Body shops keep asking us for a robot that unloads car doors. The doors arrive lying flat in steel racks, painted face up, and two people lift each one out by hand. I want a floor-mounted six-axis picking arm with a vision gripper that finds the top door itself, plus a matching rack. Plan on 1,000 sets a year. The arm must carry 185 kg at the flange, gripper included, and reach 2.8 m to the wrist centre, because customers will put heavier tools on it later. No axis slower than 90°/s, and it should swing at least 150° each way.

The doors weigh 18 kg and are about 1.35 x 1.3 m. A rack carries three. It has to fit a 1.85 x 1.7 m bay, leave 90 mm under it for forks, keep the doors in place on the truck, and survive a 200 N knock at the top of a post. The part of the arm that's fixed to the floor gets 1.2 x 0.8 m and M24 anchors. Arm, gripper and rack together must stay under 1.7 t. The tool flange is ISO 9409-1-160-11-M12. The customer supplies 400 V three-phase and 6 bar air in 12 mm tube, and the controller is a separate cabinet. Aim for IP67, since some lines get hosed down. If an axis runs away, it must hit something that stops it.

Works cost should stay under 38,000 euros without the controller, so no exotic drives. We have a normal robot builder's shop: milling, turning, grinding, gear cutting, sheet metal, welding, paint, electronics and assembly. Outside we can get castings, forgings, mouldings, extrusions, springs, rubber parts, drives and pneumatics.

## Design

**What the brief asks of the joints**

185 kg weighs 1,815 N. At full stretch, with the tool pointing down, it hangs about 2.48 m ahead of the shoulder, which makes 4.5 kN m before the arm's own weight. The door job is light by comparison, so the payload sizes the arm and the door sizes the gripper and rack.

**Design decisions**

1. **A single-beam arm instead of a gantry or a linkage.** A gantry over the rack would need columns outside the 1.2 x 0.8 m footprint. A parallelogram arm adds links and bearings and gets in its own way when it folds. I use one lower arm of 1,075 mm, with the shoulder 320 mm ahead of the swing axis, and a forearm of 1,393 mm set 200 mm above the elbow. With the shoulder at its +85° limit, the wrist centre stands 320 + 1,071 + 1,407 = 2,798 mm out.

2. **Springs carry part of the shoulder's load.** With the links' weight, the shoulder sees roughly 10 kN m at 85°. A drive for all of that would need some 60% more torque than the one I use, which works against the cost aim. A counterweight 0.5 m behind the joint would need 5,100 / (9.81 x 0.5) = 1,040 kg, which breaks the mass limit. So a spring cylinder pulls on a crank pin 247 mm from the shoulder. Its three nested springs give 21.3 kN at 85° on a lever of 238 mm, or 5.1 kN m. With the arm upright the cylinder is at dead centre and gives no torque.

3. **Self-cooled servos on cycloidal reducers.** These are ordinary types, which serves the price. Motor torque x ratio x 0.85 covers the rated output, which also stays within each reducer's own rating:

| Axis | Working | Rated | What it faces |
|---|---|---|---|
| Swing | 16.5 x 300 x 0.85 | 4,000 N m | inertia only; 10,000 N m peak |
| Shoulder | 28.6 x 257 x 0.85 | 6,200 N m | 6,100 N m at most after the springs (estimate) |
| Elbow | 17.5 x 337 x 0.85 | 5,000 N m | payload 1,815 N x 1.6 m = 2.9 kN m, links about 1.3 |
| Roll | 7.6 x 198 x 0.85 | 1,200 N m | load up to 0.66 m off axis |
| Bend | 8 x 193 x 0.85 | 1,200 N m | load up to 0.66 m from its axis, less the wrist's own weight |
| Turn | 4.2 x 185 x 0.85 | 600 N m | load up to 0.33 m off axis |

   At 90°/s the shoulder motor turns at 15 x 257 = 3,855 rpm, of 4,500 allowed.

4. **Ductile iron castings for the links.** Welded boxes would need jigs, stress relief and the same machining. At 1,000 a year a pattern is soon paid for, and cores give hollow sections with room for cables. The forearm is 160 mm outside and 140 mm inside near its root. Even the elbow's 10 kN m peak gives only 10,000,000 / 166,000 = 60 MPa there, half the 120 MPa or so that notched ductile iron bears in fatigue, so the 10 mm wall serves stiffness and casting.

5. **Wrist motors sit in the wrist.** Shafts through the forearm would need nested tubes and bevel gears, and would fill the cable way. Motor 5 lies across the wrist housing and drives its reducer through four spur gears in one cheek. Motor 6 sits inside the tilting part. The forearm then turns in two taper roller bearings, 130 x 180 x 32, preloaded by a ring that is faced to suit.

6. **Cables twist in the middle of the swing axis.** Power, resolver, signal and air lines rise loose through a tube between two clamps that are 980 mm apart along the lines. A swing of 170° twists them 170 / 0.98 = 173° per metre, and torsion cable is made for 360. The tool's air, power and data run in a 66 mm hose outside the arm. A spring retractor on the elbow takes up 300 mm of it.

7. **Runaway stops that deform.** At the swing, a steel pin in the base meets a dog on the turret at 305 mm radius. It bears 10,000 / 0.305 = 33 kN from the drive and bends in a crash. At the shoulder, a lug meets a steel tube, 40 mm outside and 34 inside, at 236 mm radius. The drive can push 15,000 / 0.236 = 64 kN. The tube is meant to fold at about 95 kN, so 28 mm of travel absorbs 2.6 kJ, and it is then replaced. Only rubber buffers meet the elbow. Roll, bend and turn have no hard stops and rely on the controller's limits.

8. **Suction on the painted face.** Clamps at the door's edge need space beside it and can mark the paint. Fourteen 48 mm cups rated 60 N hold 840 N, against 177 N of door. They work in two groups of seven with an ejector each. Spring plungers of 20 mm stroke follow the door's crown. A laser line scanner at each end of the frame finds the door.

9. **A welded tube rack.** The rim is 60 x 50 x 3 mm tube around a grid of 40 x 40 x 2. A 200 N knock at the top of a 40 x 2 mm post, 620 mm above the grid, gives 124,000 / 2,160 = 57 MPa at its foot, which S235 bears easily. The lowest door lies on four rests and each of the others on the one below. Three pins pushed in over the sills hold them on the truck.

**How the pieces are made**

- Sand casting in ductile iron, then machining: base, turret, lower arm, elbow housing, forearm, wrist and balancer can. Faces carry 3 mm of stock and walls have draft.
- Sand casting in aluminium: gear cover, shoulder cover, cable duct, battery hood, retractor slider.
- Turning, with grinding where seals or bearings run: pins, rod, spindle, tubes and rings.
- Hobbing and case-hardening: eight spur gears. They stand ahead of the reducers, which divide their play, so the flanks are left unground.
- Laser-cut sheet: lids, brackets, shelf. Die-cut rubber: gaskets.
- Moulding: cable guard, clamps, liners, cable cap, retractor nose.
- Sawn profile and tube: gripper frame and rack.
- Bought: motors, reducers, bearings, seals, scanners, ejectors, plungers, cups, hose fittings, connectors.

**Assembly and service**

1. Fit the base with its cable tube, stop pin, connector plate and tray cover.
2. Bolt the swing reducer under the turret, set both on the base, then add motor 1.
3. Fit the shoulder reducer and motor, and close the drum.
4. Hang the lower arm on the shoulder reducer.
5. Build the balancer in a press that holds its 6.1 kN, then pin it in place. Jacking screws in its cap unload the crank pin for service.
6. Build elbow, forearm and roll drive as one unit and bolt it on; then the wrist, feeding the leads of motors 5 and 6 through the forearm.
7. Fit the retractor, since the harness passes through its shelf. With the cable covers off again, draw in the rest of the harness; then close them, fill with oil, and set each axis's zero with a gauge in paired seats.
8. Fit gripper and hose.

**Check against the brief**

- Payload 185 kg: to be tested. The shoulder has only about 100 N m in hand at its rating, with the load's centre at the flange. A centre 55 mm further out uses that up, so the sum must be redone with weighed links and a real tool, and motor 2 and its reducer sized to it.
- Reach 2.8 m: met to the rounding, 2,798 mm.
- Speed: to be tested at full load. Every axis is geared for 90°/s or more, but the shoulder motor gives its rated torque only up to 6,000 / 28.6 = 210 rad/s, which is 47°/s at the joint. At 90°/s the full load asks 6,100 x 1.57 / 0.85 = 11.3 kW of this 6 kW motor, and likewise 7.8 kW of the elbow's 3.7 kW one; unless their torque curves allow that for a whole lift, both must grow, and with them the drum and the cable duct that enclose them, at more cost and weight.
- Swing: met, 170° each way.
- Floor space: met, about 1,084 x 720 mm, with eight M24 anchors.
- Mass: met as drawn, 1,505 kg estimated with gripper and rack; larger motors and the missing stops must fit in the other 195 kg.
- Rack: met, 1,650 x 1,510 mm, three doors, 105 mm under it. Post knock: 57 MPa in the post; its weld on the 2 mm wall of the bar is to be tested, and so is the pins' hold on the truck.
- Finding and lifting a door: to be tested.
- Flange, 400 V and air: met, with eleven M12 on a 160 mm circle, 400 V motors and a 12 mm air inlet.
- IP67: missed at the cable cap's two outlets, the gripper's valve box, the shoulder cover, the wrist's support cheek, both ends of the forearm and the plate under motor 6, elsewhere to be tested. Cover, cheek, forearm and plate are screwed on bare and need flange sealant. Most covers lie on gaskets or sealant, and lines enter through seals. The battery hood has neither and lets water in, so the battery is a sealed pack and its lead enters the turret through a cable gland. The cable cap over the elbow's 400 V plugs stands on a sponge gasket, as its bare rim would leak, but split rubbers hold the leads of motors 3 and 4 in it. They need clamped seals, whose holes must still pass a 26 mm plug and leave the leads room to bend. The valve box has neither gasket nor sealant and needs electrics that are sealed themselves, with a box sized for them.
- Runaway stops: missed on roll, bend and turn, which have none, and on the elbow, whose drive can press its rubber buffers with 10,000 / 0.191 = 52 kN, some 41 MPa on their 40 mm faces. The elbow needs folding steel tubes like the shoulder's, bend a fixed stop, and roll and turn, which go round more than once, a trailing stop each, all still to be sized. The model below has neither these stops nor the clamped seals, added flange sealant and sealed electrics that IP67 still needs, and can't be released until they are in and both motors are settled. On the shoulder, 28 mm of folding won't stop a drive that still pushes: 95 - 64 = 31 kN are left, and at 90°/s the payload alone, ½ x 185 x (2.48 x 1.57)² = 1.4 kJ, takes 45 mm. The tubes must be resized with the links counted in; their folding force is a handbook sum and needs a crush test. The swing pin needs the same energy sum and a bending test.
- Cost: not costed, so the 38,000 euros aren't shown; quotes and shop hours must be added up first. Springs in place of a larger drive, sand castings, self-cooled motors, unground gear flanks and a sawn-tube rack serve it.

Trade-offs, the first still open:
- The slim bend reducer is asked for 1,200 N m from 9.5 kg, well above the others. All reducer sizes still need matching to a supplier's list; if none has this one, it and the wrist must grow.
- With the hose fitted, the elbow must stop at -90° and the wrist short of its range.
- The gripper holds doors only, far below the arm's payload.

design.py (build123d, millimetres) builds the pieces and their assembly, and ends with product, the parts list, where each made piece names the folder of its shop programs. Part 1 of 6:

FILE: design.py
"""Six-axis picking arm, 185 kg at 2.8 m, with dress pack, laser-guided suction gripper and door rack."""
import math
from contextlib import contextmanager
from functools import cache
from typing import NamedTuple

from build123d import *


class Bolts(NamedTuple):
    """ISO 4762 screws, class 12.9, set with thread locker: their heads bear at one level of an axis, their threads begin at another."""
    axis: str
    spots: list
    head: float
    face: float
    m: int
    length: int

    @property
    def way(self):
        return 1 if self.face > self.head else -1


class Dowels(NamedTuple):
    """ISO 2338 pins that stand half in each of two pieces, which meet at one level of an axis."""
    axis: str
    spots: list
    face: float
    d: int = 8
    length: int = 20


class Gear(NamedTuple):
    module: float
    teeth: int
    width: float
    bore: float
    under: float = 0  # how much smaller than its nominal size the bore is ground
    puller: float = 0  # the circle of two M8 threads that draw it off
    recess: float = 0  # its depth, for the washer and screw on a motor's shaft


class Motor(NamedTuple):
    """An AC servo: mounting face at z = 0, shaft toward +z. A body with a corner radius is square; without a flange it is screwed by its face."""
    width: float
    corner: float
    length: float
    flange: tuple
    pcd: float
    m: int
    pilot: float
    shaft: float
    shaft_length: float
    seat: float
    plug: tuple
    o_ring: tuple
    kg: float
    label: str
    first_hole: float = 0  # of the flange, in degrees from the socket
    tail: tuple = ()  # diameter and length of a narrower cover over the resolver


class Reducer(NamedTuple):
    """A cycloidal reducer: the case's mounting face at z = 0, the carrier's at z = length."""
    d: float
    flange: float
    body: float
    bore: float
    length: float
    carrier: float
    shaft: float
    case_ring: tuple
    carrier_ring: tuple
    kg: float
    label: str
    case_share: float = 0.35  # of its mass

    @property
    def pilot(self):
        return self.bore + 8


def polar(r, degrees, at=(0, 0)):
    return at[0] + r * math.cos(math.radians(degrees)), at[1] + r * math.sin(math.radians(degrees))


def ring(pcd, count, start=0, at=(0, 0)):
    return [polar(pcd / 2, start + 360 * k / count, at) for k in range(count)]


def grid(us, vs):
    return [(u, v) for u in us for v in vs]


def box(u0, u1, v0, v1, r=0):
    return [(u0, v0, r), (u1, v0, r), (u1, v1, r), (u0, v1, r)]


def shifted(outline, by):
    return [(u + by[0], v + by[1], *r) for u, v, *r in outline]


def swung(outline, degrees, at=(0, 0)):
    return [(*polar(u, degrees, polar(v, degrees + 90, at)), *r) for u, v, *r in outline]


def mirrored(half):
    return half + [(u, -v, *r) for u, v, *r in reversed(half) if v]


def centres(a, b):
    return a.module * (a.teeth + b.teeth) / 2


def point(axis, at, level):
    """Across x a place is (y, z), across y (x, z), across z (x, y)."""
    return Vector({"x": (level, *at), "y": (at[0], level, at[1]), "z": (*at, level)}[axis])


def stand(axis, level, way=1, at=(0, 0)):
    """The place of a round piece whose own z lies along the axis."""
    return Plane(point(axis, at, level), x_dir=point(axis, (1, 0), 0), z_dir=point(axis, (0, 0), way)).location


def radial(r, degrees, y, at=(0, 0)):
    """A place on a piece that is round about y, looking in toward its axis."""
    return Pos(point("y", polar(r, degrees, at), y)) * Rot(0, -90 - degrees, 0)


def buffer_seat(r, degrees, y, way, behind):
    """The foot of a buffer that looks one way round the y axis, so far behind the radius at this angle."""
    return Rot(0, -degrees, 0) * stand("z", -way * behind, way, (r, y))


# Outlines are lists of corners, profiles lists of (diameter, level). A third number rounds the corner or, if negative, chamfers it.

# ---- standards
PITCH = {3: 0.5, 4: 0.7, 5: 0.8, 6: 1, 8: 1.25, 10: 1.5, 12: 1.75, 16: 2, 24: 3}  # ISO 261
CLEARANCE = {3: 3.4, 4: 4.5, 5: 5.5, 6: 6.6, 8: 9, 10: 11, 12: 13.5, 16: 17.5}  # ISO 273
HEAD = {3: 5.5, 4: 7, 5: 8.5, 6: 10, 8: 13, 10: 16, 12: 18, 16: 24}  # ISO 4762
SOCKET = {3: 2.5, 4: 3, 5: 4, 6: 5, 8: 6, 10: 8, 12: 10, 16: 14}
COUNTERBORE = {4: 8, 5: 10, 6: 11, 8: 15, 10: 18, 12: 20, 16: 26}  # DIN 974
KEY = {14: (5, 2), 19: (6, 2.5), 20: (6, 2.5), 24: (8, 3), 32: (10, 3), 65: (18, 4), 100: (28, 6)}  # DIN 6885: width, height over the shaft
WASHER = (6.4, 12, 1.6)  # ISO 7089 M6
SET_SCREW = (6, 8, 3)  # ISO 4026: thread, length, socket
G14 = (13.16, 1.337)  # ISO 228 G1/4
PLUG_THREAD, PLUG_LENGTH = (10, 1), 8  # DIN 906
GROOVE = {1.5: (2, 1.15), 3: (4, 2.3)}  # width and depth for an O-ring's cord: squeezed 23%, filled 77%
GLAND_THREAD = (20, 1.5)
BUTTON_THREAD, KEY_SWITCH_THREAD, UNION_THREAD, BREATHER_THREAD, M17, M23 = (16, 1), (22, 1), (22, 1), (12, 1.5), (17, 1), (23, 1)
NIPPLE = (6, 5.5, 7)  # DIN 71412 A M6: thread, its length, hexagon
BUFFER, BUFFER_STUD = (40, 20), (10, 16)  # rubber, at both ends of the elbow's range
STUD_LENGTH = 16
STUD = [(0, -STUD_LENGTH), (10, -STUD_LENGTH, -1), (10, -3), (7.8, -3), (7.8, 0)]  # M10 with its relief, on turned pieces
ZERO_SEAT = (6, 7)  # one in each of two links; a gauge with two pins enters both only in the calibration pose
LEAD, PLAY, PILOT = 0.5, 0.05, 3  # lead-in, play and depth of a pilot
CAST_STOCK, MOULDED = 3, 3  # on the machined faces of a casting; the wall of a moulding
TIGHT, PRESS = 0.02, 0.07  # a step of interference on small seats, and the interference of large ones
K6 = 0.01  # ISO 286 k6: what the shaft of a motor or reducer is over its nominal size
GASKET, SQUEEZED, SPONGE, SPONGE_SQUEEZED = 2, 1.5, 4, 3  # rubber sheet for machined faces, sponge for cast ones and under the moulded cable cap, free and screwed down
LINE_GRIP, SEAL_GRIP = 0.8, 0.6  # a seal or clamp is so much smaller than its line, and a seal so much larger on each side than its way

WHITE, LIME, GREEN, BLUE = "#dcdcde paint", "#9be03a paint", "#4b8a48 paint", "#22389a plastic"

# ---- axes, and the pose
SHOULDER_X, SHOULDER_Z, ARM, ELBOW_RISE, FOREARM, WRIST = -320, 780, 1075, 200, 1393, 200
SHOULDER_ANGLE, ELBOW_ANGLE, BEND_ANGLE = 6, -4.5, 90
SHOULDER, ELBOW, ROLL = (SHOULDER_X, SHOULDER_Z), (0, ARM), (0, ELBOW_RISE)
FACING = Rot(0, 0, 90)  # sizes are given with the arm along -x; it stands reaching toward -y
AT_BASE = Location()
AT_ARM = Pos(SHOULDER_X, 0, SHOULDER_Z) * Rot(0, -SHOULDER_ANGLE, 0)
AT_ELBOW = AT_ARM * Pos(0, 0, ARM) * Rot(0, -ELBOW_ANGLE, 0)
AT_ROLL = AT_ELBOW * Pos(0, 0, ELBOW_RISE)
AT_WRIST = AT_ROLL * Pos(-FOREARM, 0, 0)
AT_TOOL = AT_WRIST * Pos(0, 0, -WRIST)

# ---- motors, reducers, gears and bearings
# Self-cooled, and rated at no more than 6 N m for each litre of their bodies
SERVO = "AC servo motor 400 V {} kW, {} N m, {} rpm at most, 24 V brake, resolver".format
MAIN_MOTOR = Motor(120, 0, 300, (150, 12), 134, 8, 95, 24, 44, 23, (77, 0, -44), (105, 3), 16, SERVO(3.5, 16.5, 6000), 45)
SHOULDER_MOTOR = Motor(200, 40, 171, (260, 16), 232, 10, 130, 32, 70, 39, (120, 42, -115), (165, 3), 30, SERVO(6, 28.6, 4500))
ELBOW_MOTOR = Motor(120, 0, 264, (156, 12), 138, 8, 110, 24, 54, 28, (72, 0, -249), (115, 3), 16, SERVO(3.7, 17.5, 6000), 45, (102, 32))
ROLL_MOTOR = Motor(106, 0, 180, (), 86, 6, 70, 19, 29, 19, (30, 0, -195), (96, 1.5), 8, SERVO(2.4, 7.6, 6000))
WRIST_MOTOR = Motor(106, 24, 200, (), 90, 6, 70, 19, 22, 15, (73, 0, -114), (100, 1.5), 9, SERVO(2.5, 8, 6000))
TURN_MOTOR = Motor(90, 0, 154, (), 70, 5, 50, 14, 32, 17, (45, 0, -111), (78, 1.5), 4.5, SERVO(1.3, 4.2, 6000))
SOCKET_D, PLUG_WAY, PLUG_NUT, PLUG_BODY = 26, 32, 8, 54  # an M23 hybrid plug, the hole that passes it, and its length on and beyond its socket
SWING_REDUCER = Reducer(520, 78, 420, 376, 140, 330, 100, (400, 3), (220, 3), 120, "hollow cycloidal reducer 520 x 140, 69 to 1, 4900 N m")
SHOULDER_REDUCER = Reducer(364, 50, 312, 280, 130, 250, 56, (300, 3), (165, 3), 76, "cycloidal reducer 364 x 130, 257 to 1, 6200 N m")
ROLL_REDUCER = Reducer(222, 20, 178, 160, 80, 146, 70, (), (), 14, "hollow cycloidal reducer 222 x 80 without main bearings, 65 to 1, 1200 N m")
ELBOW_REDUCER = Reducer(300, 36, 260, 240, 125, 216, 50, (252, 3), (115, 3), 51, "cycloidal reducer 300 x 125, 337 to 1, 5000 N m", 0.24)
BEND_REDUCER = Reducer(170, 40, 170, 140, 60, 122, 26, (), (110, 1.5), 9.5, "cycloidal reducer 170 x 60, 89 to 1, 1200 N m")  # its screws lie sunk in the pin ring
TURN_REDUCER = Reducer(150, 36, 150, 114, 53, 102, 26, (124, 1.5), (), 6.5, "cycloidal reducer 150 x 53, 185 to 1, 600 N m, greased for life")
SWING_RATIO, SHOULDER_RATIO, ELBOW_RATIO, ROLL_RATIO, BEND_RATIO, TURN_RATIO = 69, 257, 337, 65, 89, 185
# A screw in the motor's shaft draws each warmed pinion on, and clamps it against the shaft's shoulder
END_WASHER, PINION_RECESS, END_SCREW = (30, 4), 32, Bolts("z", [(0, 0)], 5, 0, 6, 16)
SWING_PINION, SWING_WHEEL = Gear(2, 28, 34, 24, TIGHT / 2, recess=10), Gear(2, 122, 22, 100, 2 * TIGHT, 170)
ROLL_PINION, ROLL_WHEEL = Gear(3, 20, 30, 19, TIGHT / 2, recess=10), Gear(3, 61, 18, 65, TIGHT, 148)
BEND_PINION, BEND_IDLER, BEND_WHEEL = Gear(2, 24, 26, 19, TIGHT / 2, recess=10), Gear(2, 44, 16, 40, TIGHT), Gear(2, 52, 16, 20, TIGHT, 60)
BACKLASH = 0.1  # every spur stage lies ahead of its reducer, which divides the play
# The flanks are hobbed to size, where a gear grinder would finish them after hardening
SPINDLE_BEARING, CHEEK_BEARING, IDLER_BEARING, EYE_BEARING = (130, 180, 32), (50, 80, 16), (17, 40, 12), (25, 52, 23)
FRONT_SEAL, REAR_SEAL, TUBE_SEAL = (150, 180, 15), (45, 65, 8), (70, 90, 10)

# ---- lines
POWER_D, ARM_POWER_D, RESOLVERS_D, AIR_D, SIGNALS_D = 28, 22, 12, 12, 10
MAIN_LEAD, WRIST_LEAD, TURN_LEAD, BOARD_LEAD = 16, 12, 8, 4
TRUNKS = [(-8, ARM_POWER_D), (12, RESOLVERS_D)]  # side by side along the arm
# The four lines through axis 1 lie side by side in a clamp at each end, and loose in a smooth tube between
CLAMPED_LINES, LINE_CLAMP, LINE_RISE = [(22, POWER_D), (-2, RESOLVERS_D), (-17, AIR_D), (-31, SIGNALS_D)], box(-52, 52, -14, 14, 4), 18
CLAMP_PLATE, CLAMP_WALL = 5, 2
LINE_CLAMP_BOLTS = Bolts("z", [(-44, 0), (44, 0)], LINE_RISE + CLAMP_PLATE, -LINE_RISE, 6, 50)
TRUNK_PLUG, LEAD_PLUG, PLUG_NOSE = (38, 36), (22, 22), 5  # width and length of the latching plugs of a junction block, and how deep they enter it

# ---- base
BASE_PLAN = mirrored([(-330, 0, 520), (-285, -160, 30), (-135, -330, 40), (0, -360, 200), (820, -360)])
PLATE_TOP, PLATE_UNDER, RIB_FOOT, PAD_TOP, TRAY_TOP, TRAY_FRONT, TRAY_BACK, TRAY_HALF = 80, 60, 14, 102, 195, 440, 690, 330
BASE_SIDE = [(-400, 0), (730, 0), (775, 232, 4), (752, 232, 4), (730, 212, 10), (350, 212, 8), (345, PLATE_TOP, 10), (-400, PLATE_TOP)]
NECK_UNDER, NECK_TOP, NECK_BORE = 198, 228, 316
NECK = [(0, 70), (550, 70), (410, 143, 20), (403, 152), (400, 186, 6), (356, 188, 5), (352, NECK_TOP + PILOT), (0, NECK_TOP + PILOT)]
BASE_HOLLOW = mirrored([(-306, 0, 480), (-264, -150, 20), (-124, -308, 30), (0, -337, 150), (425, -337, 15)])
FRONT_ANCHORS, REAR_ANCHORS, ANCHOR_D = [(-232, -160), (-128, -278)], [(232, -292), (296, -292)], 30  # cored for M24
ANCHORS = mirrored(FRONT_ANCHORS + REAR_ANCHORS)
# Tray, tunnel, channel, cable tube and turret are one dry room, closed by four gasketed covers
CHANNEL_HALF, CHANNEL_END, TUNNEL, SILL = 70, 425, box(-52, 52, 22, 58, 12), box(130, 452, -98, 98, 12)
BASE_DRAINS = [(-60, 300), (380, 250), (390, -180), (-272, 70), (-60, -300)]
STOP_ANGLE, STOP_R, STOP_FOOT, STOP_SOCKET, STOP_BOSS = -64, 305, 98, (80, 70), 16
STOP_SPOT, STOP_FLOOR = polar(STOP_R, STOP_ANGLE), STOP_FOOT - STOP_SOCKET[1]
# The pin bears the drive's 33 kN, and bends along its whole taper at 70 kN, so that 65 mm take up a crash
STOP_WAIST = [(52, 130), (46, 172), (52, 186)]
STOP_PIN = [(0, -STOP_SOCKET[1]), (STOP_SOCKET[0] - 2 * PLAY, -STOP_SOCKET[1], -1.5), (STOP_SOCKET[0] - 2 * PLAY, 2), (70, 10), *STOP_WAIST, (52, 214, -5), (0, 214)]
STOP_PIN_AT = Pos(*STOP_SPOT, STOP_FOOT)
STOP_PIN_BOLTS = Bolts("z", [STOP_SPOT], STOP_BOSS, STOP_FLOOR, 10, 30)  # only keeps the pin in its socket
SWING_CARRIER_BOLTS = Bolts("z", ring(250, 16), NECK_UNDER, NECK_TOP, 16, 55)
SWING_CARRIER_DOWEL, SWING_ZERO_X = Dowels("z", [(150, 0)], NECK_TOP, 12, 24), 160
CABLE_TUBE_ENDS = (-6, 250)
CABLE_TUBE = [(62, CABLE_TUBE_ENDS[0], -1), (82, CABLE_TUBE_ENDS[0], -0.5), (82, 0), (70 + PRESS, 0), (70 + PRESS, 30), (70, 31), (70, CABLE_TUBE_ENDS[1], -1), (62, CABLE_TUBE_ENDS[1], -1)]
TUBE_LINER = [(56.6, -40), (61.1, -40, -0.5), (61.9, 0), (65.2, 0), (65.6, 9.5, 6), (82, 9.5), (82, 12, 1), (58, 12, 10)]  # one in each end, with a bell mouth
PANEL, LID = 4, 6  # sheet
FLOOR_PLATE = mirrored([(-182, -182, 175), (110, -182, 100), (200, -92, 30), (448, -92, 10)])
FLOOR_WINDOW = mirrored([(x, -NECK_BORE / 2, NECK_BORE / 2 - 1) for x in (-NECK_BORE / 2, 98)] + [(142, -CHANNEL_HALF), (CHANNEL_END, -CHANNEL_HALF, 5)])
FLOOR_BOLTS = Bolts("z", [polar(170, a) for a in range(40, 321, 35)] + mirrored([(210, 81), (325, 81), (436, 64)]), RIB_FOOT - SQUEEZED - PANEL, RIB_FOOT, 6, 16)
TRAY_LIP_X, TRAY_LIP_ANGLE, TRAY_LIP, TRAY_MOUTH = 735, 45, 44, box(464, TRAY_BACK - 20, -302, 302, 14)
TRAY_RIM = box(TRAY_FRONT, TRAY_BACK, 2 - TRAY_HALF, TRAY_HALF - 2, 3)
TRAY_BOLTS = Bolts("z", grid([452, 680], range(-315, 316, 105)) + grid([566], [-315, 315]), TRAY_TOP + SQUEEZED + LID, TRAY_TOP, 6, 20)
PANEL_Z, PANEL_FACE = 110, TRAY_BACK + SQUEEZED + PANEL  # connector plate
CONNECTOR_PLATE, PANEL_WINDOW, BREATHER = box(-282, 282, 38, 182, 8), box(-252, 252, 57, 163, 10), (0, 29)
PANEL_BOLTS = Bolts("x", grid(range(-265, 266, 106), [47, 173]) + grid([-265, 265], [PANEL_Z]), PANEL_FACE, TRAY_BACK, 6, 16)
POWER_INLET, SIGNAL_INLETS, AIR_INLET = (-100, PANEL_Z), [(0, PANEL_Z), (80, PANEL_Z)], (40, PANEL_Z)
UNION_ENDS, UNION_SOCKET, UNION_NUT = (-32, 14), 18, (27, 5)  # the air inlet has a collet at each end
POWER_BOLTS = Bolts("x", grid([POWER_INLET[0] + s for s in (-65, 65)], [PANEL_Z - 16, PANEL_Z + 16]), PANEL_FACE + 5, PANEL_FACE, 4, 10)  # housing size 24B
TRAY_FLOOR, EARTH_LEAD = 22, (26.5, 0, 2.8)
EARTH_BOLTS = Bolts("z", [(560, -142)], TRAY_FLOOR + WASHER[2] + 1, TRAY_FLOOR, 6, 12)  # on bare metal
EARTH_AT = Pos(*EARTH_BOLTS.spots[0], TRAY_FLOOR + WASHER[2])
BUTTONS, KEY_SWITCH = grid([150, 182, 214], [95, 127]), (-215, PANEL_Z)
BOARD, BOARD_HOLE, STANDOFF, SHORT_STANDOFF = 1.6, 3.2, 30, 10
BRAKE_BOARD, BRAKE_BOARD_HOLES = (112, 90), grid([-50, 50], [-39, 39])
BRAKE_INLET, CONTACTOR_SOCKET, KEY_SOCKET, BRAKE_CHANNELS = (-46, -16), (-46, 24), (-40, 35), [13 * k - 24 for k in range(len(BUTTONS))]
BUTTON_SOCKETS, COIL_SOCKETS = grid(BRAKE_CHANNELS, [31]), [(x - 3, -32) for x in BRAKE_CHANNELS]
BRAKE_BOARD_AT = stand("x", PANEL_FACE - PANEL - STANDOFF, -1, (182, PANEL_Z))
TRAY_CLAMP_AT = Pos(492, 0, TRAY_FLOOR + LINE_RISE) * Rot(0, 0, -90)

# ---- turret
DECK_UNDER, DECK_TOP, GEAR_ROOF, MOTOR_PAD = NECK_TOP + SWING_REDUCER.length, 421, 398, 426
WALL_NEAR, WALL_FAR, DRUM_FACE, BOX_FACE, MOTOR_2_FACE, SNOUT_FACE = -98, 10, -105, 45, 70, 100
DECK = [(-345, WALL_FAR), (-338, -110, 60), (-200, -262, 80), (95, -285, 50), (175, -245, 40), (335, WALL_FAR), (326, 347, 6), (-135, 347, 40), (-292, 190, 80)]
DECK_ROOF = [(-300, DECK_UNDER), (360, DECK_UNDER), (360, DECK_TOP - 7), (WALL_FAR, DECK_TOP), (-300, DECK_TOP - 7)]
DRUM = [(0, DRUM_FACE), (364, DRUM_FACE), (366, -101), (425, -101, 20), (430, WALL_FAR), (368, WALL_FAR), (364, SNOUT_FACE), (0, SNOUT_FACE)]
PEDESTAL = [(-497, 674), (-332, 385), (72, 385), (72, 748, 12), (-112, 803), (-320, 803)]
PEDESTAL_HOLLOW = [(-462, 662), (-335, 440, 15), (50, 440, 10), (50, 728, 10), (-115, 778), (-320, 778)]
WING = [(60, 400), (122, 400), (116, 730, 14), (60, 746)]
BOARD_BOX = [(-178, 390), (72, 390), (72, 630, 12), (-85, 630, 12), (-178, 552, 12)]  # opens under the balancer
BOARD_WINDOW = [(-162, 446, 6), (53, 446, 10), (53, 612, 10), (-79, 612, 10), (-162, 543, 6)]
BOARD_COVER = [(-176, 429, 8), (70, 429, 8), (70, 628, 10), (-84, 628, 10), (-176, 551, 10)]
BOARD_COVER_FACE = BOX_FACE + SPONGE_SQUEEZED + PANEL
BOARD_COVER_BOLTS = Bolts("y", grid([-165, -60, 55], [437]) + grid([-78, 55], [620]) + [(-169, 540), (62, 528)], BOARD_COVER_FACE, BOX_FACE, 6, 16)
RISER_D, RISER_LINES, RISER_LAY = 76, [(0, -9), (-17, 6), (-5, 15), (8, 14)], 100  # where the lines enter the liner, and how far round they leave it
RISER_CLAMP_AT = stand("y", -45, 1, (-6, 596))
# The junction block is screwed to the casting. With the split entry frame off, the cover slides away along the lines and bares every plug
JUNCTION_LEFT, JUNCTION_TOP, JUNCTION_FACE, JUNCTION_Y = -174, 524, -28, -52
JUNCTION, JUNCTION_BOLTS = box(JUNCTION_LEFT, -44, 448, JUNCTION_TOP, 4), Bolts("y", [(-153, 458), (-54, 514)], -36, -76, 6, 50)
EXIT_CENTRE, ENTRY_FRAME, ENTRY_INSERT = (-91, 486), box(-73.5, 73.5, -29, 29, 5), box(-52, 52, -21, 21, 3)  # housing size 24B
EXIT, ENTRY_BOLTS = shifted(box(-56, 56, -23, 23, 4), EXIT_CENTRE), Bolts("y", shifted(grid([-65, 65], [-16, 16]), EXIT_CENTRE), BOARD_COVER_FACE + 16, BOARD_COVER_FACE, 5, 20)
EXIT_LINES = {"power": ((-126, 484), ARM_POWER_D), "resolvers": ((-92, 477), RESOLVERS_D), "motor 1": ((-62, 477), MAIN_LEAD), "air": ((-98, 497), AIR_D), "signals": ((-82, 497), SIGNALS_D)}
TURRET_SOCKETS = {"power in": (POWER_D, stand("z", JUNCTION_TOP, 1, (-152, JUNCTION_Y))), "resolvers in": (RESOLVERS_D, stand("z", JUNCTION_TOP, 1, (-116, JUNCTION_Y))),
                  "motor 2": (MAIN_LEAD, stand("x", JUNCTION_LEFT, -1, (JUNCTION_Y, 504))),
                  **{name: (EXIT_LINES[name][1], stand("y", JUNCTION_FACE, 1, EXIT_LINES[name][0])) for name in ("power", "resolvers", "motor 1")}}
MEASURING_BOARD, MEASURING_BOARD_HOLES = (108, 94), grid([-48, 48], [-41, 41])
BUS_SOCKET, BATTERY_SOCKET, RESOLVER_SOCKETS = (26, 40), (-40, 32), [(x, y) for y in (-30, -40) for x in (-36, -6, 24)]
MEASURING_BOARD_AT = stand("y", BOARD_COVER_FACE - PANEL - SHORT_STANDOFF, -1, (-10, 562))
SWING_MOTOR_ANGLE = -6
SWING_MOTOR = polar(centres(SWING_PINION, SWING_WHEEL), SWING_MOTOR_ANGLE)
SWING_AT, SWING_WHEEL_Z = stand("z", DECK_UNDER, -1), -26
SWING_MOTOR_AT, SWING_MOTOR_TURN, SHOULDER_MOTOR_TURN = stand("z", MOTOR_PAD, -1, SWING_MOTOR), -90, 90
SHOULDER_CASE_AT, SHOULDER_CARRIER_AT, SHOULDER_MOTOR_AT = stand("y", SNOUT_FACE, 1, SHOULDER), stand("y", SNOUT_FACE), stand("y", MOTOR_2_FACE, 1, SHOULDER)
SWING_CASE_BOLTS = Bolts("z", ring(480, 24, 7.5), DECK_UNDER - 16, DECK_UNDER, 12, 40)
SWING_CASE_DOWEL = Dowels("z", [polar(214, 90)], DECK_UNDER, 12, 24)
SWING_MOTOR_BOLTS = Bolts("z", ring(MAIN_MOTOR.pcd, 4, MAIN_MOTOR.first_hole, SWING_MOTOR), MOTOR_PAD + MAIN_MOTOR.flange[1], MOTOR_PAD, 8, 25)
SHOULDER_CASE_BOLTS = Bolts("y", ring(338, 20, 0, SHOULDER), SNOUT_FACE + SHOULDER_REDUCER.flange, SNOUT_FACE, 12, 70)
SHOULDER_CASE_DOWEL = Dowels("y", [polar(169, 9, SHOULDER)], SNOUT_FACE, 12, 24)
SHOULDER_MOTOR_BOLTS = Bolts("y", ring(SHOULDER_MOTOR.pcd, 4, 0, SHOULDER), MOTOR_2_FACE - SHOULDER_MOTOR.flange[1], MOTOR_2_FACE, 10, 30)
COVER_THICK, COVER_RECESS, COVER_RECESS_DEEP = 24, 200, 14
SHOULDER_COVER = [(0, 0), (356, 0), (350, COVER_THICK, 7), (0, COVER_THICK)]
SHOULDER_COVER_AT = stand("y", DRUM_FACE, -1, SHOULDER)
SHOULDER_COVER_BOLTS = Bolts("y", ring(322, 6, 30, SHOULDER), DRUM_FACE - 17, DRUM_FACE, 6, 30)
DOG_FOOT, DOG_HALF, DOG_STEP, DOG_TIP = box(-28, 28, -61, 61, 6), (23, 21), -33, -88  # the tooth tapers from the step to the tip
DOG_AT = Rot(0, 0, STOP_ANGLE + 180) * Pos(STOP_R, 0, DECK_UNDER)
DOG_BOLTS = Bolts("z", swung(grid([STOP_R], [-43, 43]), STOP_ANGLE + 180), DECK_UNDER - 30, DECK_UNDER, 16, 55)
DOG_DOWEL = Dowels("z", [polar(STOP_R, STOP_ANGLE + 180)], DECK_UNDER, 20, 50)
# A degree past the shoulder's range a lug of the arm meets a steel tube on this block. It bears the drive's 64 kN; in a crash it folds at 95 kN,
# 130 at first, so that 28 mm take up 2.6 kJ, and is then renewed
SHOULDER_RANGE, SHOULDER_STOPS, CRUSH_R, CRUSH_BEHIND, CRUSH_LENGTH = (-65, 85), [(78, -1), (242, 1)], 236, 30, 88
CRUSH_D, CRUSH_BORE, CRUSH_FLOOR = 40, 34, 6
CRUSH_TUBE = [*STUD, (CRUSH_D, 0, -1), (CRUSH_D, CRUSH_LENGTH, -1), (CRUSH_BORE, CRUSH_LENGTH), (CRUSH_BORE, CRUSH_FLOOR), (0, CRUSH_FLOOR)]
STOP_BLOCK_FACE, STOP_BLOCK = 61, [corner for (angle, way), end in zip(SHOULDER_STOPS, SHOULDER_RANGE)
                                   for corner in swung([(CRUSH_R + 1 + side * 27, way * (CRUSH_LENGTH - CRUSH_BEHIND), 4) for side in (way, -way)], angle + end + way, SHOULDER)]
CRUSH_TUBES_AT = [Pos(SHOULDER_X, 0, SHOULDER_Z) * buffer_seat(CRUSH_R, angle + end + way, 39, -way, CRUSH_LENGTH - CRUSH_BEHIND) for (angle, way), end in zip(SHOULDER_STOPS, SHOULDER_RANGE)]
HOOD_FACE = -212
HOOD_FOOT, HOOD_TOP = [(-428, 598, 10), (-312, 426, 10), (-172, 426, 10), (-138, 598, 10)], [(-400, 590, 10), (-318, 450, 10), (-212, 456, 10), (-178, 595, 10)]
HOOD_MOUTH, SHELL = [(-440, 612), (-440, 560), (-330, 556, 6), (-330, 486, 6), (-285, 486, 6), (-262, 460, 6), (-194, 456, 6), (-194, 542, 6), (-226, 542, 6), (-226, 612)], 4  # wall of the cast covers
HOOD_BOLTS = Bolts("y", [(-347, 535), (-304, 470), (-208, 560)], WALL_NEAR - 7, WALL_NEAR, 6, 16)
BATTERY, BATTERY_LEAD = (-268, 515), (-205, 470)
BATTERY_BOLTS = Bolts("y", [(BATTERY[0] + s, BATTERY[1]) for s in (-48, 48)], WALL_NEAR - 3, WALL_NEAR, 4, 10)
SWING_PLUG, SWING_DRAIN_AT = (-60, 160), stand("y", SWING_REDUCER.body / 2, 1, (0, 262))
SHOULDER_PORTS, PORT_FACE, OIL_PIPE = ring(278, 2, 90, SHOULDER), MOTOR_2_FACE + 3, (14, 160)  # fill and drain, piped to behind the shoulder cover
DECK_HOLES = [(-212, 205), (-272, 125), (120, -250), (290, 120), (290, 220)] + grid([-40, 40, 120, 200], [315])  # for the fixture
BRACKET_HOLES, WALL_HOLES = grid([258, 298], [450, 485, 520]), grid([-300, -274, -248, -222], [431])  # for the fixture
WALL_POCKET, WALL_THREADS = (-29, 750), [(-74, 672), (-99, 608)]
DECK_PAD, DECK_PAD_END = box(-28, 110, GEAR_ROOF, DECK_TOP + 12, 6), -215
WING_SCREWS = grid([104], [606, 686])  # they blank the threads for a fork-lift pocket

# ---- balancer
BALANCER_Y, CRANK, TRUNNION_REACH, DEAD_CENTRE = 175, 247, 680, -11
TRUNNION, CRANK_PIN = polar(TRUNNION_REACH, DEAD_CENTRE, SHOULDER), polar(CRANK, DEAD_CENTRE)
EYE = polar(CRANK, DEAD_CENTRE + SHOULDER_ANGLE, SHOULDER)
EYE_REACH = math.dist(EYE, TRUNNION)
AT_CAN = Pos(point("y", TRUNNION, BALANCER_Y)) * Rot(0, math.degrees(math.atan2(TRUNNION[0] - EYE[0], TRUNNION[1] - EYE[1])), 0)
BRACKET = [(236, 400), (320, 400), (320, 550, 40), (415, 600, 40), (415, 712, 50), (285, 712, 40), (236, 640, 40)]
CAN_BOSS, BRACKET_IN, BRACKET_OUT = 133, 136, 172
CAN_NOSE, CAN_SEAT, CAN_STOP, CAN_END, PISTON_FACE, STROKE = -348, -326, -308, 215, 200, 305
CAN = [(0, CAN_NOSE), (90, CAN_NOSE), (96, -344), (230, -342, 14), (230, CAN_END - 32, 10), (250, CAN_END - 20, 4), (250, CAN_END), (0, CAN_END)]
CAN_CORE, CAN_BORE, CAN_BORED = 208, 212, STROKE + 17
CAN_RING = CAN_SEAT + 10  # its rim centres the inner spring, and the innermost one stands on it
ROD_D, ROD_BUSH, ROD_WIPER, PIVOT_BUSH = 32, (32, 36, 30), (32, 42, 7), (30, 34, 20)
CAN_CAP = [(0, 0), (250, 0, -0.5), (250, 10, -2), (200, 10), (170, 20), (0, 20)]
CAN_BOLTS = Bolts("z", ring(230, 8, 22.5), CAN_END + 10, CAN_END, 6, 20)
EYE_SHANK, EYE_THICK, EYE_THREAD = 78, 40, 30
ROD_EYE = mirrored([(-36, -36, 35), (12, -36, 34), (44, -21, 12), (EYE_SHANK + CAST_STOCK + 1, -21)])
ROD_LENGTH = round(EYE_REACH) - EYE_SHANK + PISTON_FACE
PISTON = [(24, -25), (124, -25, -2), (124, 0), (CAN_BORE - 1, 0, -1), (CAN_BORE - 1, 12, -1), (60, 12, -0.5), (60, -1), (24, -1)]
GUIDE_RING, PISTON_GROOVE = (CAN_BORE - 3.1, CAN_BORE - 0.1, 5.6), (3, 9)
PISTON_VENTS, PISTON_VENT_D = ring(86, 6), 18  # the springs' room breathes through them, between the stop sleeve and the innermost spring
ROD_SHOULDER = ROD_LENGTH + PISTON[0][1]
ROD_THREAD = (ROD_SHOULDER + 6, ROD_SHOULDER + 36)  # for the piston and its lock nut
ROD = [(0, -EYE_THREAD), (24, -EYE_THREAD, -2), (24, -6), (20, -6), (20, 0), (ROD_D - PLAY, 0, -0.5), (ROD_D - PLAY, ROD_SHOULDER, -0.5),
       (20, ROD_SHOULDER), (20, ROD_THREAD[0]), (24, ROD_THREAD[0]), (24, ROD_THREAD[1], -2), (0, ROD_THREAD[1])]
ROD_AT = AT_CAN * Pos(0, 0, EYE_SHANK - EYE_REACH)
EYE_AT = AT_CAN * Plane((0, 0, -EYE_REACH), x_dir=(0, 0, 1), z_dir=(0, 1, 0)).location
SPRING_LENGTH = EYE_SHANK - EYE_REACH + ROD_LENGTH - CAN_SEAT
INNERMOST_LENGTH = EYE_SHANK - EYE_REACH + ROD_SHOULDER - CAN_RING  # up to the piston's boss
# Three nested springs of shot-peened 54SiCr6, wound right, left and right; together 6.1 kN as fitted and 21.3 kN at 85 degrees
OUTER_SPRING, INNER_SPRING, INNERMOST_SPRING = (202, 19), (160, 16), (124, 11.5)  # outside, wire
TRUNNION_PIN = [(0, -8), (84, -8, -1), (84, 0), (40 - PLAY, 0), (40 - PLAY, 38.8, -0.5), (30 - 2 * PLAY, 38.8), (30 - 2 * PLAY, 58, -1), (0, 58)]
TRUNNION_PINS_AT = [stand("y", BALANCER_Y - s * BRACKET_OUT, s, TRUNNION) for s in (1, -1)]
TRUNNION_BOLTS = Bolts("z", ring(64, 4, 45), -8, 0, 8, 20)
GREASE_WAY, GREASE_OUTLET = 5, 48  # from a nipple along the pin, and across it to the middle of its bush, square to the load
LUG_IN, LUG_OUT = 22, 50
EYE_SPACER = box(EYE_BEARING[0] + 0.2, 32, EYE_BEARING[2] / 2, LUG_IN - 0.2, -0.5)  # faced to suit the cast lugs
EYE_SCREW_AT = Pos(EYE_SHANK - 18, 0, EYE_THICK / 2)
CRANK_PIN_PROFILE = [(0, -8), (60, -8, -1), (60, 0), (25 - TIGHT, 0), (25 - TIGHT, 2 * LUG_OUT - 4, -1), (0, 2 * LUG_OUT - 4)]
CRANK_PIN_AT = stand("y", BALANCER_Y + LUG_OUT, -1, CRANK_PIN)
CRANK_BOLTS = Bolts("z", ring(44, 2, 90), -8, 0, 6, 20)

# ---- lower arm: rows are z, x0, x1, y0, y1
ARM_ROWS = [(0, -188, 170, 72, 298), (135, -197, 136, 112, 308), (270, -196, 106, 160, 324), (405, -191, 97, 182, 337), (540, -184, 98, 197, 346),
            (675, -176, 103, 210, 352), (810, -165, 111, 230, 356), (945, -152, 123, 243, 358), (ARM, -141, 135, 243, 358)]
ARM_PARTING, ARM_WALL, ARM_CORNER, ARM_DRAFT = 264, 15, 20, 2
HUB_RIM, HUB_WEB, HUB_BACK, HUB_FACE = 20, SNOUT_FACE + SHOULDER_REDUCER.length, 256, 316
ELBOW_FACE = 250
HEAD_RIM, HEAD_WEB, HEAD_FACE = 232, ELBOW_FACE + ELBOW_REDUCER.length, 406
HUB = [(0, HUB_RIM), (421, HUB_RIM), (423, 55), (410, 61), (418, ARM_PARTING), (408, 290, 30), (340, 312), (338, HUB_FACE), (0, HUB_FACE)]
ARM_HEAD = [(0, HEAD_RIM), (324, HEAD_RIM, 3), (327, ARM_PARTING), (323, 338, 190), (284, 394, 16), (260, 402), (258, HEAD_FACE), (0, HEAD_FACE)]
ARM_WINDOWS = [box(-85, 5, 240, 420, 40), box(-70, 20, 700, 880, 40)]
CRANK_LUG = swung(mirrored([(165, -85, 0), (288, -34, 34)]), DEAD_CENTRE)
SHOULDER_CARRIER_BOLTS = Bolts("y", ring(200, 16), HUB_BACK, HUB_WEB, 16, 55)
ELBOW_CARRIER_BOLTS = Bolts("y", ring(180, 16, 0, ELBOW), HEAD_FACE - 17, HEAD_WEB, 16, 35)
SHOULDER_CARRIER_DOWEL, ELBOW_CARRIER_DOWEL = Dowels("y", [polar(108, 11.25)], HUB_WEB, 12, 24), Dowels("y", [polar(98, 11.25, ELBOW)], HEAD_WEB)
HUB_COVER_D, HEAD_COVER_D = 326, 250
HUB_COVER_BOLTS = Bolts("y", ring(304, 6), HUB_FACE + LID, HUB_FACE, 6, 16)
HEAD_COVER_BOLTS = Bolts("y", ring(232, 4, 45, ELBOW), HEAD_FACE + LID, HEAD_FACE, 6, 16)
SADDLE_BOLTS, SADDLE_RISE = Bolts("z", [(-32, 0), (32, 0)], LID + 7, LID, 5, 12), 21
ARM_PLUGS_AT = [stand("y", HUB_BACK, -1), stand("y", HEAD_FACE, -1, ELBOW)]  # they close the fixture's holes
STOP_LUG, STOP_LUG_Y = [(190, -20, 0), (210, -20, 0), (210, 0, 5), (259, 0, 2), (256, 36, 25), (146, 120, 0)], (HUB_RIM, 59)  # on the thick band at the hub's rim
# The elbow's buffers meet this crest two degrees past its range
CREST, CREST_TIP, CREST_TOP = [(*polar(r, a, ELBOW), 10) for r, a in ((136, 120), (216, 120), (216, 145), (136, 145))], 186, 316
GUARD, GUARD_HALF, GUARD_FOOT = [(410, 62, 0), (564, 65, 12), (530, 190, 150), (444, ARM_PARTING - 1, 6), (418, ARM_PARTING, 0)], 128, 150
GUARD_ROOM = [(400, 64.8), (557, 67.9, 9), (524, 189, 147), (441, ARM_PARTING - 3.9, 3), (400, ARM_PARTING - 2.3)]
GUARD_AT, GUARD_SEAT = Rot(0, 90 - 256, 0), 210
GUARD_BOLTS = Bolts("z", [(0, 100), (0, 200)], GUARD_SEAT + WASHER[2], 209, 6, 20)
HOSE_D, TOOL_HOSE_D, HOSE_PITCH, CLAMP_D, CLAMP_PAD = 66, 46, 8, 96, 358
ARM_CLAMP_AT = Pos(-172, CLAMP_PAD + CLAMP_D / 2, 602)
TURRET_CLAMP_AT = Pos(275, BALANCER_Y + BRACKET_OUT - 3 + CLAMP_D / 2, 575) * Rot(0, 90, 0)
CLAMP_BOLTS = Bolts("y", [(60, 0), (85, 0)], 8 - CLAMP_D / 2, -CLAMP_D / 2, 8, 20)

# ---- elbow housing and axis 4
MOTOR_3_FACE, ELBOW_DISC, HOUSING_FRONT, CASE_FRONT, CASE_FLOOR, CASE_FACE, GEAR_COVER_FACE = 222, 224, -198, 82, 93, 146, 164
ELBOW_FLANGE = [(0, MOTOR_3_FACE), (160, MOTOR_3_FACE), (162, ELBOW_DISC), (ELBOW_REDUCER.d, ELBOW_DISC, 5), (ELBOW_REDUCER.d, ELBOW_FACE), (0, ELBOW_FACE)]
ELBOW_TUBE = [(0, HOUSING_FRONT), (206, HOUSING_FRONT), (206, -142), (200, -136), (200, -42), (206, -38), (206, -30), (204, -28), (204, 56), (222, 64), (222, 88), (0, 88)]
ELBOW_NECK = [(30, [(-125, 112, 12), (78, 112, 12), (78, 285, 30), (-125, 285, 30)]), (ELBOW_DISC + 4, [(-124, 42, 12), (124, 42, 12), (55, 122, 30), (-55, 122, 30)])]
NECK_HOLLOW = [(40, [(-108, 132, 10), (38, 132, 10), (38, 256, 15), (-104, 256, 15)]), (185, [(-84, 104, 10), (74, 104, 10), (48, 138, 15), (-58, 138, 15)])]
ELBOW_STOPS, FAN_R = [(-33, -1), (48, 1)], 212
ELBOW_BUFFERS_AT = [buffer_seat(191, angle, (CREST_TIP + ELBOW_DISC) / 2, way, BUFFER[1]) for angle, way in ELBOW_STOPS]
FAN = swung(grid([60, 300], [BUFFER[1]]), ELBOW_STOPS[0][0]) + swung(grid([300, 60], [-BUFFER[1]]), ELBOW_STOPS[1][0])
ELBOW_PLUGS = [polar(113, 180), polar(113, 270)]  # fill and drain
GEAR_CASE, CASE_ROUND = [(-205, 60, 56), (-74, -122, 70), (129, -122, 116), (129, 70, 80), (35, 159, 35), (-46, 159, 50), (-89, 108, 60)], 18
ROLL_MOTOR_ANGLE = 163
GEAR_POCKET_D, PINION_POCKET = 226, swung(box(60, 160, -38, 38, 37), ROLL_MOTOR_ANGLE)
ROLL_MOTOR_SPOT, HARNESS_Z = polar(centres(ROLL_PINION, ROLL_WHEEL), ROLL_MOTOR_ANGLE), 134
HARNESS_WAY, HARNESS_LINES = box(-24, 24, HARNESS_Z - 14, HARNESS_Z + 14, 13), [((y, HARNESS_Z), d) for y, d in TRUNKS]
SEAL_LEDGE, SEAL_FLOOR = 2, GEAR_COVER_FACE - 14  # the keeper presses the harness seal a millimetre onto this ledge
SEAL_KEEPER, KEEPER_BOLTS = [(-33, 105, 4), (33, 105, 4), (28, 150, 20), (-28, 150, 20)], Bolts("x", grid([-25, 25], [112]), GEAR_COVER_FACE + 3, GEAR_COVER_FACE, 4, 10)
ROLL_BACK = CASE_FLOOR + ROLL_REDUCER.flange
FRONT_BEARING_X, REAR_BEARING_X, SPINDLE_FACE, SPINDLE_END = -180, 27, -222, ROLL_BACK - ROLL_REDUCER.length
ROLL_REDUCER_AT, ROLL_PILOT, ROLL_WHEEL_Z = stand("x", ROLL_BACK, -1), 190, -29
ROLL_CASE_BOLTS, ROLL_CASE_DOWEL = Bolts("x", ring(205, 12), ROLL_BACK, CASE_FLOOR, 8, 35), Dowels("x", [polar(102.5, 45)], CASE_FLOOR)
ROLL_CARRIER_BOLTS, ROLL_CARRIER_DOWEL = Bolts("x", ring(108, 12), ROLL_BACK - 1, SPINDLE_END, 10, 100), Dowels("x", [polar(54, 15)], SPINDLE_END)
ELBOW_CASE_AT, ELBOW_CARRIER_AT = stand("y", ELBOW_FACE), stand("y", ELBOW_FACE, 1, ELBOW)
ELBOW_MOTOR_AT, ROLL_MOTOR_AT = AT_ELBOW * stand("y", MOTOR_3_FACE), AT_ROLL * stand("x", GEAR_COVER_FACE, -1, ROLL_MOTOR_SPOT)
ELBOW_CASE_BOLTS = Bolts("y", ring(280, 20), ELBOW_FACE + ELBOW_REDUCER.flange, ELBOW_FACE, 10, 50)  # in blind threads
ELBOW_CASE_DOWEL = Dowels("y", [polar(140, 9)], ELBOW_FACE)
ELBOW_MOTOR_BOLTS = Bolts("y", ring(ELBOW_MOTOR.pcd, 4, ELBOW_MOTOR.first_hole), MOTOR_3_FACE - ELBOW_MOTOR.flange[1], MOTOR_3_FACE, 8, 25)
GEAR_COVER_BOLTS = Bolts("x", [(-62, -107), (86, -86), (121, 0), (89, 89), (-44, 128), (-122, -34), (-94, 93)], GEAR_COVER_FACE, CASE_FACE, 8, 30)
ROLL_MOTOR_BOLTS = Bolts("x", ring(ROLL_MOTOR.pcd, 4, 45, ROLL_MOTOR_SPOT), CASE_FACE + 7, GEAR_COVER_FACE, 6, 20)
ROLL_PLUGS, COVER_DOWELS = [(-32, -99), (88, 30)], Dowels("x", [(-84, -90), (50, 122)], CASE_FACE)
DOWEL_SLOT_FLOOR = CASE_FACE + COVER_DOWELS.length / 2 + 1
CAP_END, CAP_OUTLETS = 302, [((-20, -12), MAIN_LEAD), ((22, 4), WRIST_LEAD)]
CABLE_CAP = [(-56, -58, 44), (56, -58, 44), (38, 156, 32), (-38, 156, 32)]
CAP_BARREL_AT, CAP_BARREL_D, CAP_BARREL_END, CAP_ROUND = (-24, 106), 96, 368, 22  # it holds the slack of both trunks
CAP_FOOT = GEAR_COVER_FACE + SPONGE_SQUEEZED  # the cap stands on a gasket
CAP_BOLTS = Bolts("x", [(0, -64), (51, 76), (-77, 96)], CAP_FOOT + MOULDED, GEAR_COVER_FACE, 5, 16)
# The junction block stands on two pillars on the gear cover. The cap is only a hood, and slides back along the leads of motors 3 and 4
PILLAR, PILLAR_STUD, ELBOW_JUNCTION, ELBOW_JUNCTION_BACK = 50, 8, box(-38, 38, -32, 32, 4), 264
ELBOW_JUNCTION_BOLTS = Bolts("x", [(31, -25), (-31, 25)], ELBOW_JUNCTION_BACK - 10, GEAR_COVER_FACE + PILLAR, 6, 50)
ELBOW_SOCKETS = {"power": (ARM_POWER_D, stand("z", 32, 1, (238, -13))), "resolvers": (RESOLVERS_D, stand("z", 32, 1, (238, 20))),
                 "motor 5": (WRIST_LEAD, stand("x", ELBOW_JUNCTION_BOLTS.face, -1, (-11.5, 0))), "motor 6": (TURN_LEAD, stand("x", ELBOW_JUNCTION_BOLTS.face, -1, (11.5, 0))),
                 **{name: (d, stand("x", ELBOW_JUNCTION_BACK, 1, spot)) for name, (spot, d) in zip(("motor 3", "motor 4"), CAP_OUTLETS)}}
DUCT_IN, DUCT_OUT, DUCT_BOSS = -15, -52, (478, 26)
DUCT = [(-61, -61, 60), (34, -61, 60), (66, -42, 40), (540, -38, 58), (540, 92, 12), (170, 77), (62, 77, 30), (22, 61, 30), (-61, 61, 60)]
DUCT_HOLLOW = [(-55, -55, 54), (32, -55, 54), (64, -35, 45), (533, -31, 51), (533, 84, 12), (165, 70, 8), (165, 44, 8), (50, 44, 20), (24, 55, 30), (-55, 55, 54)]
DUCT_BOLTS = Bolts("y", [(98, 60), (130, 60)], DUCT_OUT + 9, DUCT_IN, 8, 40)
SPINDLE_D, SPINDLE_LENGTH, SPINDLE_SHOULDER, TUBE_BORE, TUBE_SEAT = SPINDLE_BEARING[0], SPINDLE_END - SPINDLE_FACE, FRONT_BEARING_X - SPINDLE_FACE, 40, 24
SPINDLE = [(104, 0, -1), (196 - 3 * PLAY, 0, -1), (196 - 3 * PLAY, 10, -0.5), (FRONT_SEAL[0] + 3, 10), (FRONT_SEAL[0] + 3, 20), (FRONT_SEAL[0], 20), (FRONT_SEAL[0], SPINDLE_SHOULDER, -1),
           (SPINDLE_D + 3 * TIGHT, SPINDLE_SHOULDER), (SPINDLE_D + 3 * TIGHT, 76), (SPINDLE_D - TIGHT, 77), (SPINDLE_D - TIGHT, SPINDLE_LENGTH, -1),
           (REAR_SEAL[0], SPINDLE_LENGTH, -LEAD), (REAR_SEAL[0], SPINDLE_LENGTH - TUBE_SEAT), (TUBE_BORE, SPINDLE_LENGTH - TUBE_SEAT), (TUBE_BORE, SPINDLE_LENGTH - 35), (104, SPINDLE_LENGTH - 35)]
SPINDLE_AT = stand("x", SPINDLE_FACE)
SPINDLE_BOLTS, SPINDLE_DOWEL = Bolts("x", ring(172, 12), SPINDLE_FACE + 10, SPINDLE_FACE, 10, 25), Dowels("x", [polar(86, 15)], SPINDLE_FACE)
# The ring centres the reducer's carrier on the spindle, and is faced to give both bearings their preload
RING_STEP = SPINDLE_END - REAR_BEARING_X
PRELOAD_RING = [(SPINDLE_D + PLAY, 0, -LEAD), (148, 0), (156, 4), (156, 12, -LEAD), (ROLL_REDUCER.carrier, 12, -LEAD), (ROLL_REDUCER.carrier, RING_STEP), (SPINDLE_D + PLAY, RING_STEP)]
TUBE_LENGTH = GEAR_COVER_FACE + 4 - SPINDLE_END + TUBE_SEAT

ROLL_TUBE = [(TUBE_BORE, 0), (REAR_SEAL[0] + PRESS, 0, -LEAD), (REAR_SEAL[0] + PRESS, TUBE_SEAT), (REAR_SEAL[0], TUBE_SEAT + 1), (REAR_SEAL[0], TUBE_LENGTH, -1), (TUBE_BORE, TUBE_LENGTH, -LEAD)]

# ---- forearm and wrist
WRIST_FACE, WRIST_FLANGE, WRIST_D, WRIST_SPIGOT, FOREARM_NECK = 412, 20, 206, 140, 152
NOSE_X = WRIST_FACE - FOREARM
FOREARM_SKIN = [(0, NOSE_X - PILOT), (WRIST_D, NOSE_X - PILOT), (WRIST_D, NOSE_X + WRIST_FLANGE), (FOREARM_NECK, NOSE_X + WRIST_FLANGE), (FOREARM_NECK, -890, 600), (146, -720, 2000), (160, -520, 2000),
                (160, -305, 130), (232, -230, 10), (244, -228, 4), (244, -202), (0, -202)]
FOREARM_HOLLOW = [(0, -1040), (116, -1040), (116, -950), (130, -900), (126, -720), (140, -520), (140, -290), (120, -250), (120, SPINDLE_FACE + 3), (190, SPINDLE_FACE + 3), (190, -140), (0, -140)]
WRIST_BOLTS, WRIST_DOWEL = Bolts("x", ring(186, 12, 15), WRIST_FACE + WRIST_FLANGE, WRIST_FACE, 10, 35), Dowels("x", [(0, 93)], WRIST_FACE)
CHEEK_NEAR, CHEEK_SEAT, TILT_NEAR, SLOT_BACK, CHEEK_END = -108, -55, -52, 150, 386
SCOOP, SCOOP_D, HORN_X = (103, 29), 160, 114  # the slot ends in a half round, between two horns
TILT_FACE, CHEEK_IN, GEAR_FLOOR, CHEEK_FAR = 54, 111, 129, 149
BEND_FACE, GEARS_Y = TILT_FACE + BEND_REDUCER.length, GEAR_FLOOR + 2
CHEEK = mirrored([(-70, -69, 48), (CHEEK_END, -69, 6)])
CHEEK_POCKET, MOTOR_POCKET = mirrored([(-57, -57, 40), (372, -57, 14)]), box(194, 360, -57, 57, 26)
WRIST_SECTION = mirrored([(CHEEK_SEAT, -69), (0, -70), (CHEEK_FAR, -66.5)])
WRIST_BARREL = [(0, SLOT_BACK), (148, SLOT_BACK, 3), (166, WRIST_FACE - WRIST_FLANGE - 1), (WRIST_D, WRIST_FACE - WRIST_FLANGE, 2), (WRIST_D, WRIST_FACE), (0, WRIST_FACE)]
WRIST_LID = mirrored([(-67.5, -66.5, 46), (CHEEK_END - 2, -66.5, 6)])
LID_SPOTS = grid([0, 120, 240, 360], [-61.5, 61.5]) + [(-62.5, 0)]
NEAR_LID_BOLTS, FAR_LID_BOLTS = Bolts("y", LID_SPOTS, CHEEK_NEAR - 2, CHEEK_NEAR, 4, 10), Bolts("y", LID_SPOTS, CHEEK_FAR + 2, CHEEK_FAR, 4, 10)
CHEEK_FLOOR = -78
CHEEK_BOLTS = Bolts("y", grid([179], [-42, 0, 42]) + grid([372], [-44, 44]), CHEEK_FLOOR + 2, CHEEK_SEAT, 10, 35)
CHEEK_DOWELS = Dowels("y", [(179, -21), (179, 21)], CHEEK_SEAT)
BEND_PLUGS_AT = [stand("z", side * 67, side, (60, GEAR_FLOOR + 9)) for side in (1, -1)]  # fill and drain
IDLERS = [(centres(BEND_WHEEL, BEND_IDLER) + k * centres(BEND_IDLER, BEND_IDLER), 0) for k in (0, 1)]
BEND_MOTOR = (IDLERS[1][0] + centres(BEND_IDLER, BEND_PINION), 0)
IDLER_WASHER, IDLER_HOLE = 2, 16
IDLER_PIN = [(0, -14), (IDLER_HOLE + 2 * TIGHT, -14, -1), (IDLER_HOLE + 2 * TIGHT, 0.5), (17 + TIGHT / 2, 1.5), (17 + TIGHT / 2, 14), (23, 14), (23, 18, -0.5), (0, 18)]
BEND_MOTOR_BOLTS = Bolts("y", ring(WRIST_MOTOR.pcd, 4, 45, BEND_MOTOR), GEAR_FLOOR - 7, BEND_FACE, 6, 16)
BEND_CARRIER_BOLTS, BEND_CARRIER_DOWEL = Bolts("y", ring(96, 16), GEAR_FLOOR - 8, BEND_FACE, 8, 20), Dowels("y", [(30, 0)], BEND_FACE)
BEND_CASE_BOLTS = Bolts("y", [polar(78, a) for a in range(-54, 235, 12) if a != 90], TILT_FACE + BEND_REDUCER.flange, TILT_FACE, 6, 50)
BEND_CASE_DOWEL = Dowels("y", [polar(79, 90)], TILT_FACE)
TILT_FOOT, TURN_FACE, STUB_END = -111, -125, -71
TILT = [(0, TILT_FOOT), (150, TILT_FOOT), (150, -90, 20), (140, -70, 20), (140, 72, 69), (0, 72)]
TILT_ROOM, TILT_SEAT = 94, 100
TILT_DRUM = [(0, 4), (136, 4), (BEND_REDUCER.d, 26, 22), (BEND_REDUCER.d, TILT_FACE), (0, TILT_FACE)]  # flush with the reducer
BEND_AT, TURN_CASE_AT, TURN_CARRIER_AT = stand("y", TILT_FACE), stand("z", TURN_FACE, -1), stand("z", TURN_FACE + WRIST, -1)
BEND_MOTOR_AT, TURN_MOTOR_AT, TURN_MOTOR_TURN = AT_WRIST * stand("y", BEND_FACE, 1, BEND_MOTOR), AT_WRIST * stand("z", TILT_FOOT, -1), 90
TURN_CASE_BOLTS = Bolts("z", [polar(68, a + b) for a in (0, 180) for b in range(-40, 41, 16)], TURN_FACE - TURN_REDUCER.flange, TILT_FOOT, 6, 60)
TURN_CASE_DOWEL = Dowels("z", [(68, 0)], (TURN_FACE + TILT_FOOT) / 2, 6, 30)  # through the motor plate
MOTOR_PLATE = [(TURN_MOTOR.pilot, -11), (TURN_REDUCER.pilot, -11), (TURN_REDUCER.pilot, -14, -0.5), (154, -14, -1), (154, 0, -1), (TILT_SEAT - PLAY, 0), (TILT_SEAT - PLAY, 2.5, -0.5),
               (TURN_MOTOR.width + 2, 2.5), (TURN_MOTOR.width + 2, 0), (TURN_MOTOR.pilot, 0, -0.5)]
TURN_MOTOR_BOLTS = Bolts("z", ring(TURN_MOTOR.pcd, 4, 45), TILT_FOOT - 7, TILT_FOOT, 5, 16)
# Motor 6's plug reaches out through the stub. From a clamp its lead lies coiled in a smooth cassette, and winds tighter as the wrist straightens:
# from radius 47 at one end of the range to 33 at the other, between a hub of 26 and a rim of 52
MOTOR_PLUG_AT, PLUG_REACH, PLUG_OUTLET = stand("y", -TURN_MOTOR.plug[0], -1), 53, 11
COIL_R, COIL_Y, LEAD_CLAMP_X, LEAD_CLAMP_Z = 45, CHEEK_FLOOR - 6, 100, -36
CASSETTE_HUB = CHEEK_FLOOR - 14
CASSETTE = [(26, CASSETTE_HUB + 2), (47.6, CASSETTE_HUB + 2, 2), (48, CHEEK_FLOOR, 3), (108, CHEEK_FLOOR), (107.3, CHEEK_NEAR + 0.5), (104.1, CHEEK_NEAR + 0.5), (103.4, CHEEK_FLOOR - 2, 1),
            (52, CHEEK_FLOOR - 2, 1), (51.6, CASSETTE_HUB, 4), (26, CASSETTE_HUB)]
CASSETTE_TAIL = [(0, -53, 0), (LEAD_CLAMP_X + 12, -53, 4), (LEAD_CLAMP_X + 12, -19, 4), (30, -19, 0)]
LEAD_CLAMP_BOLTS = Bolts("y", grid([LEAD_CLAMP_X], [LEAD_CLAMP_Z - 11, LEAD_CLAMP_Z + 11]), CHEEK_FLOOR - 2 - MOULDED, CHEEK_FLOOR, 4, 16)
FLANGE_THICK = WRIST + TURN_FACE - TURN_REDUCER.length
TOOL_FLANGE = [(30, 16), (91, 16), (91, 8), (100, 8), (100, 0, -0.5), (200 - TIGHT, 0, -1), (200 - TIGHT, 10, -1), (184, 12), (184, 18, -1), (150, FLANGE_THICK + PILOT),
               (TURN_REDUCER.carrier, FLANGE_THICK + PILOT, -0.5), (TURN_REDUCER.carrier, FLANGE_THICK), (30, FLANGE_THICK)]  # ISO 9409-1-160-11-M12
TURN_CARRIER_BOLTS, TURN_CARRIER_DOWEL = Bolts("z", ring(76, 12), FLANGE_THICK - 6, FLANGE_THICK, 8, 20), Dowels("z", [polar(25, 15)], FLANGE_THICK)
TOOL_BOLTS, TOOL_DOWEL = Bolts("z", ring(160, 12)[1:], -21, 0, 12, 40), Dowels("z", [(80, 0)], 0, 12, 24)

# ---- hose retractor
POST_FOOT, SHELF, SHELF_FAR, POST_Y = 310, 365, 126, -50
SHELF_TOP = SHELF + LID
POSTS = [(-362, POST_Y), (-90, POST_Y), (62, POST_Y)]
RETRACTOR_POST = [*STUD, (26, 0, -0.5), (26, SHELF - POST_FOOT, -0.5), (0, SHELF - POST_FOOT)]
APRON_X, APRON_FOOT, SHELF_BEND = (-260, 70), 236, 10
SHELF_PLAN = [(-464, -60, 6), (-415, -68, 20), (320, -68, 6), (320, 112, 6), (-366, 112, 10), (-415, 50, 10), (-464, 50, 6)]
APRON_WAY, GROMMET_HOLE = (-35, 312), 50  # for the harness
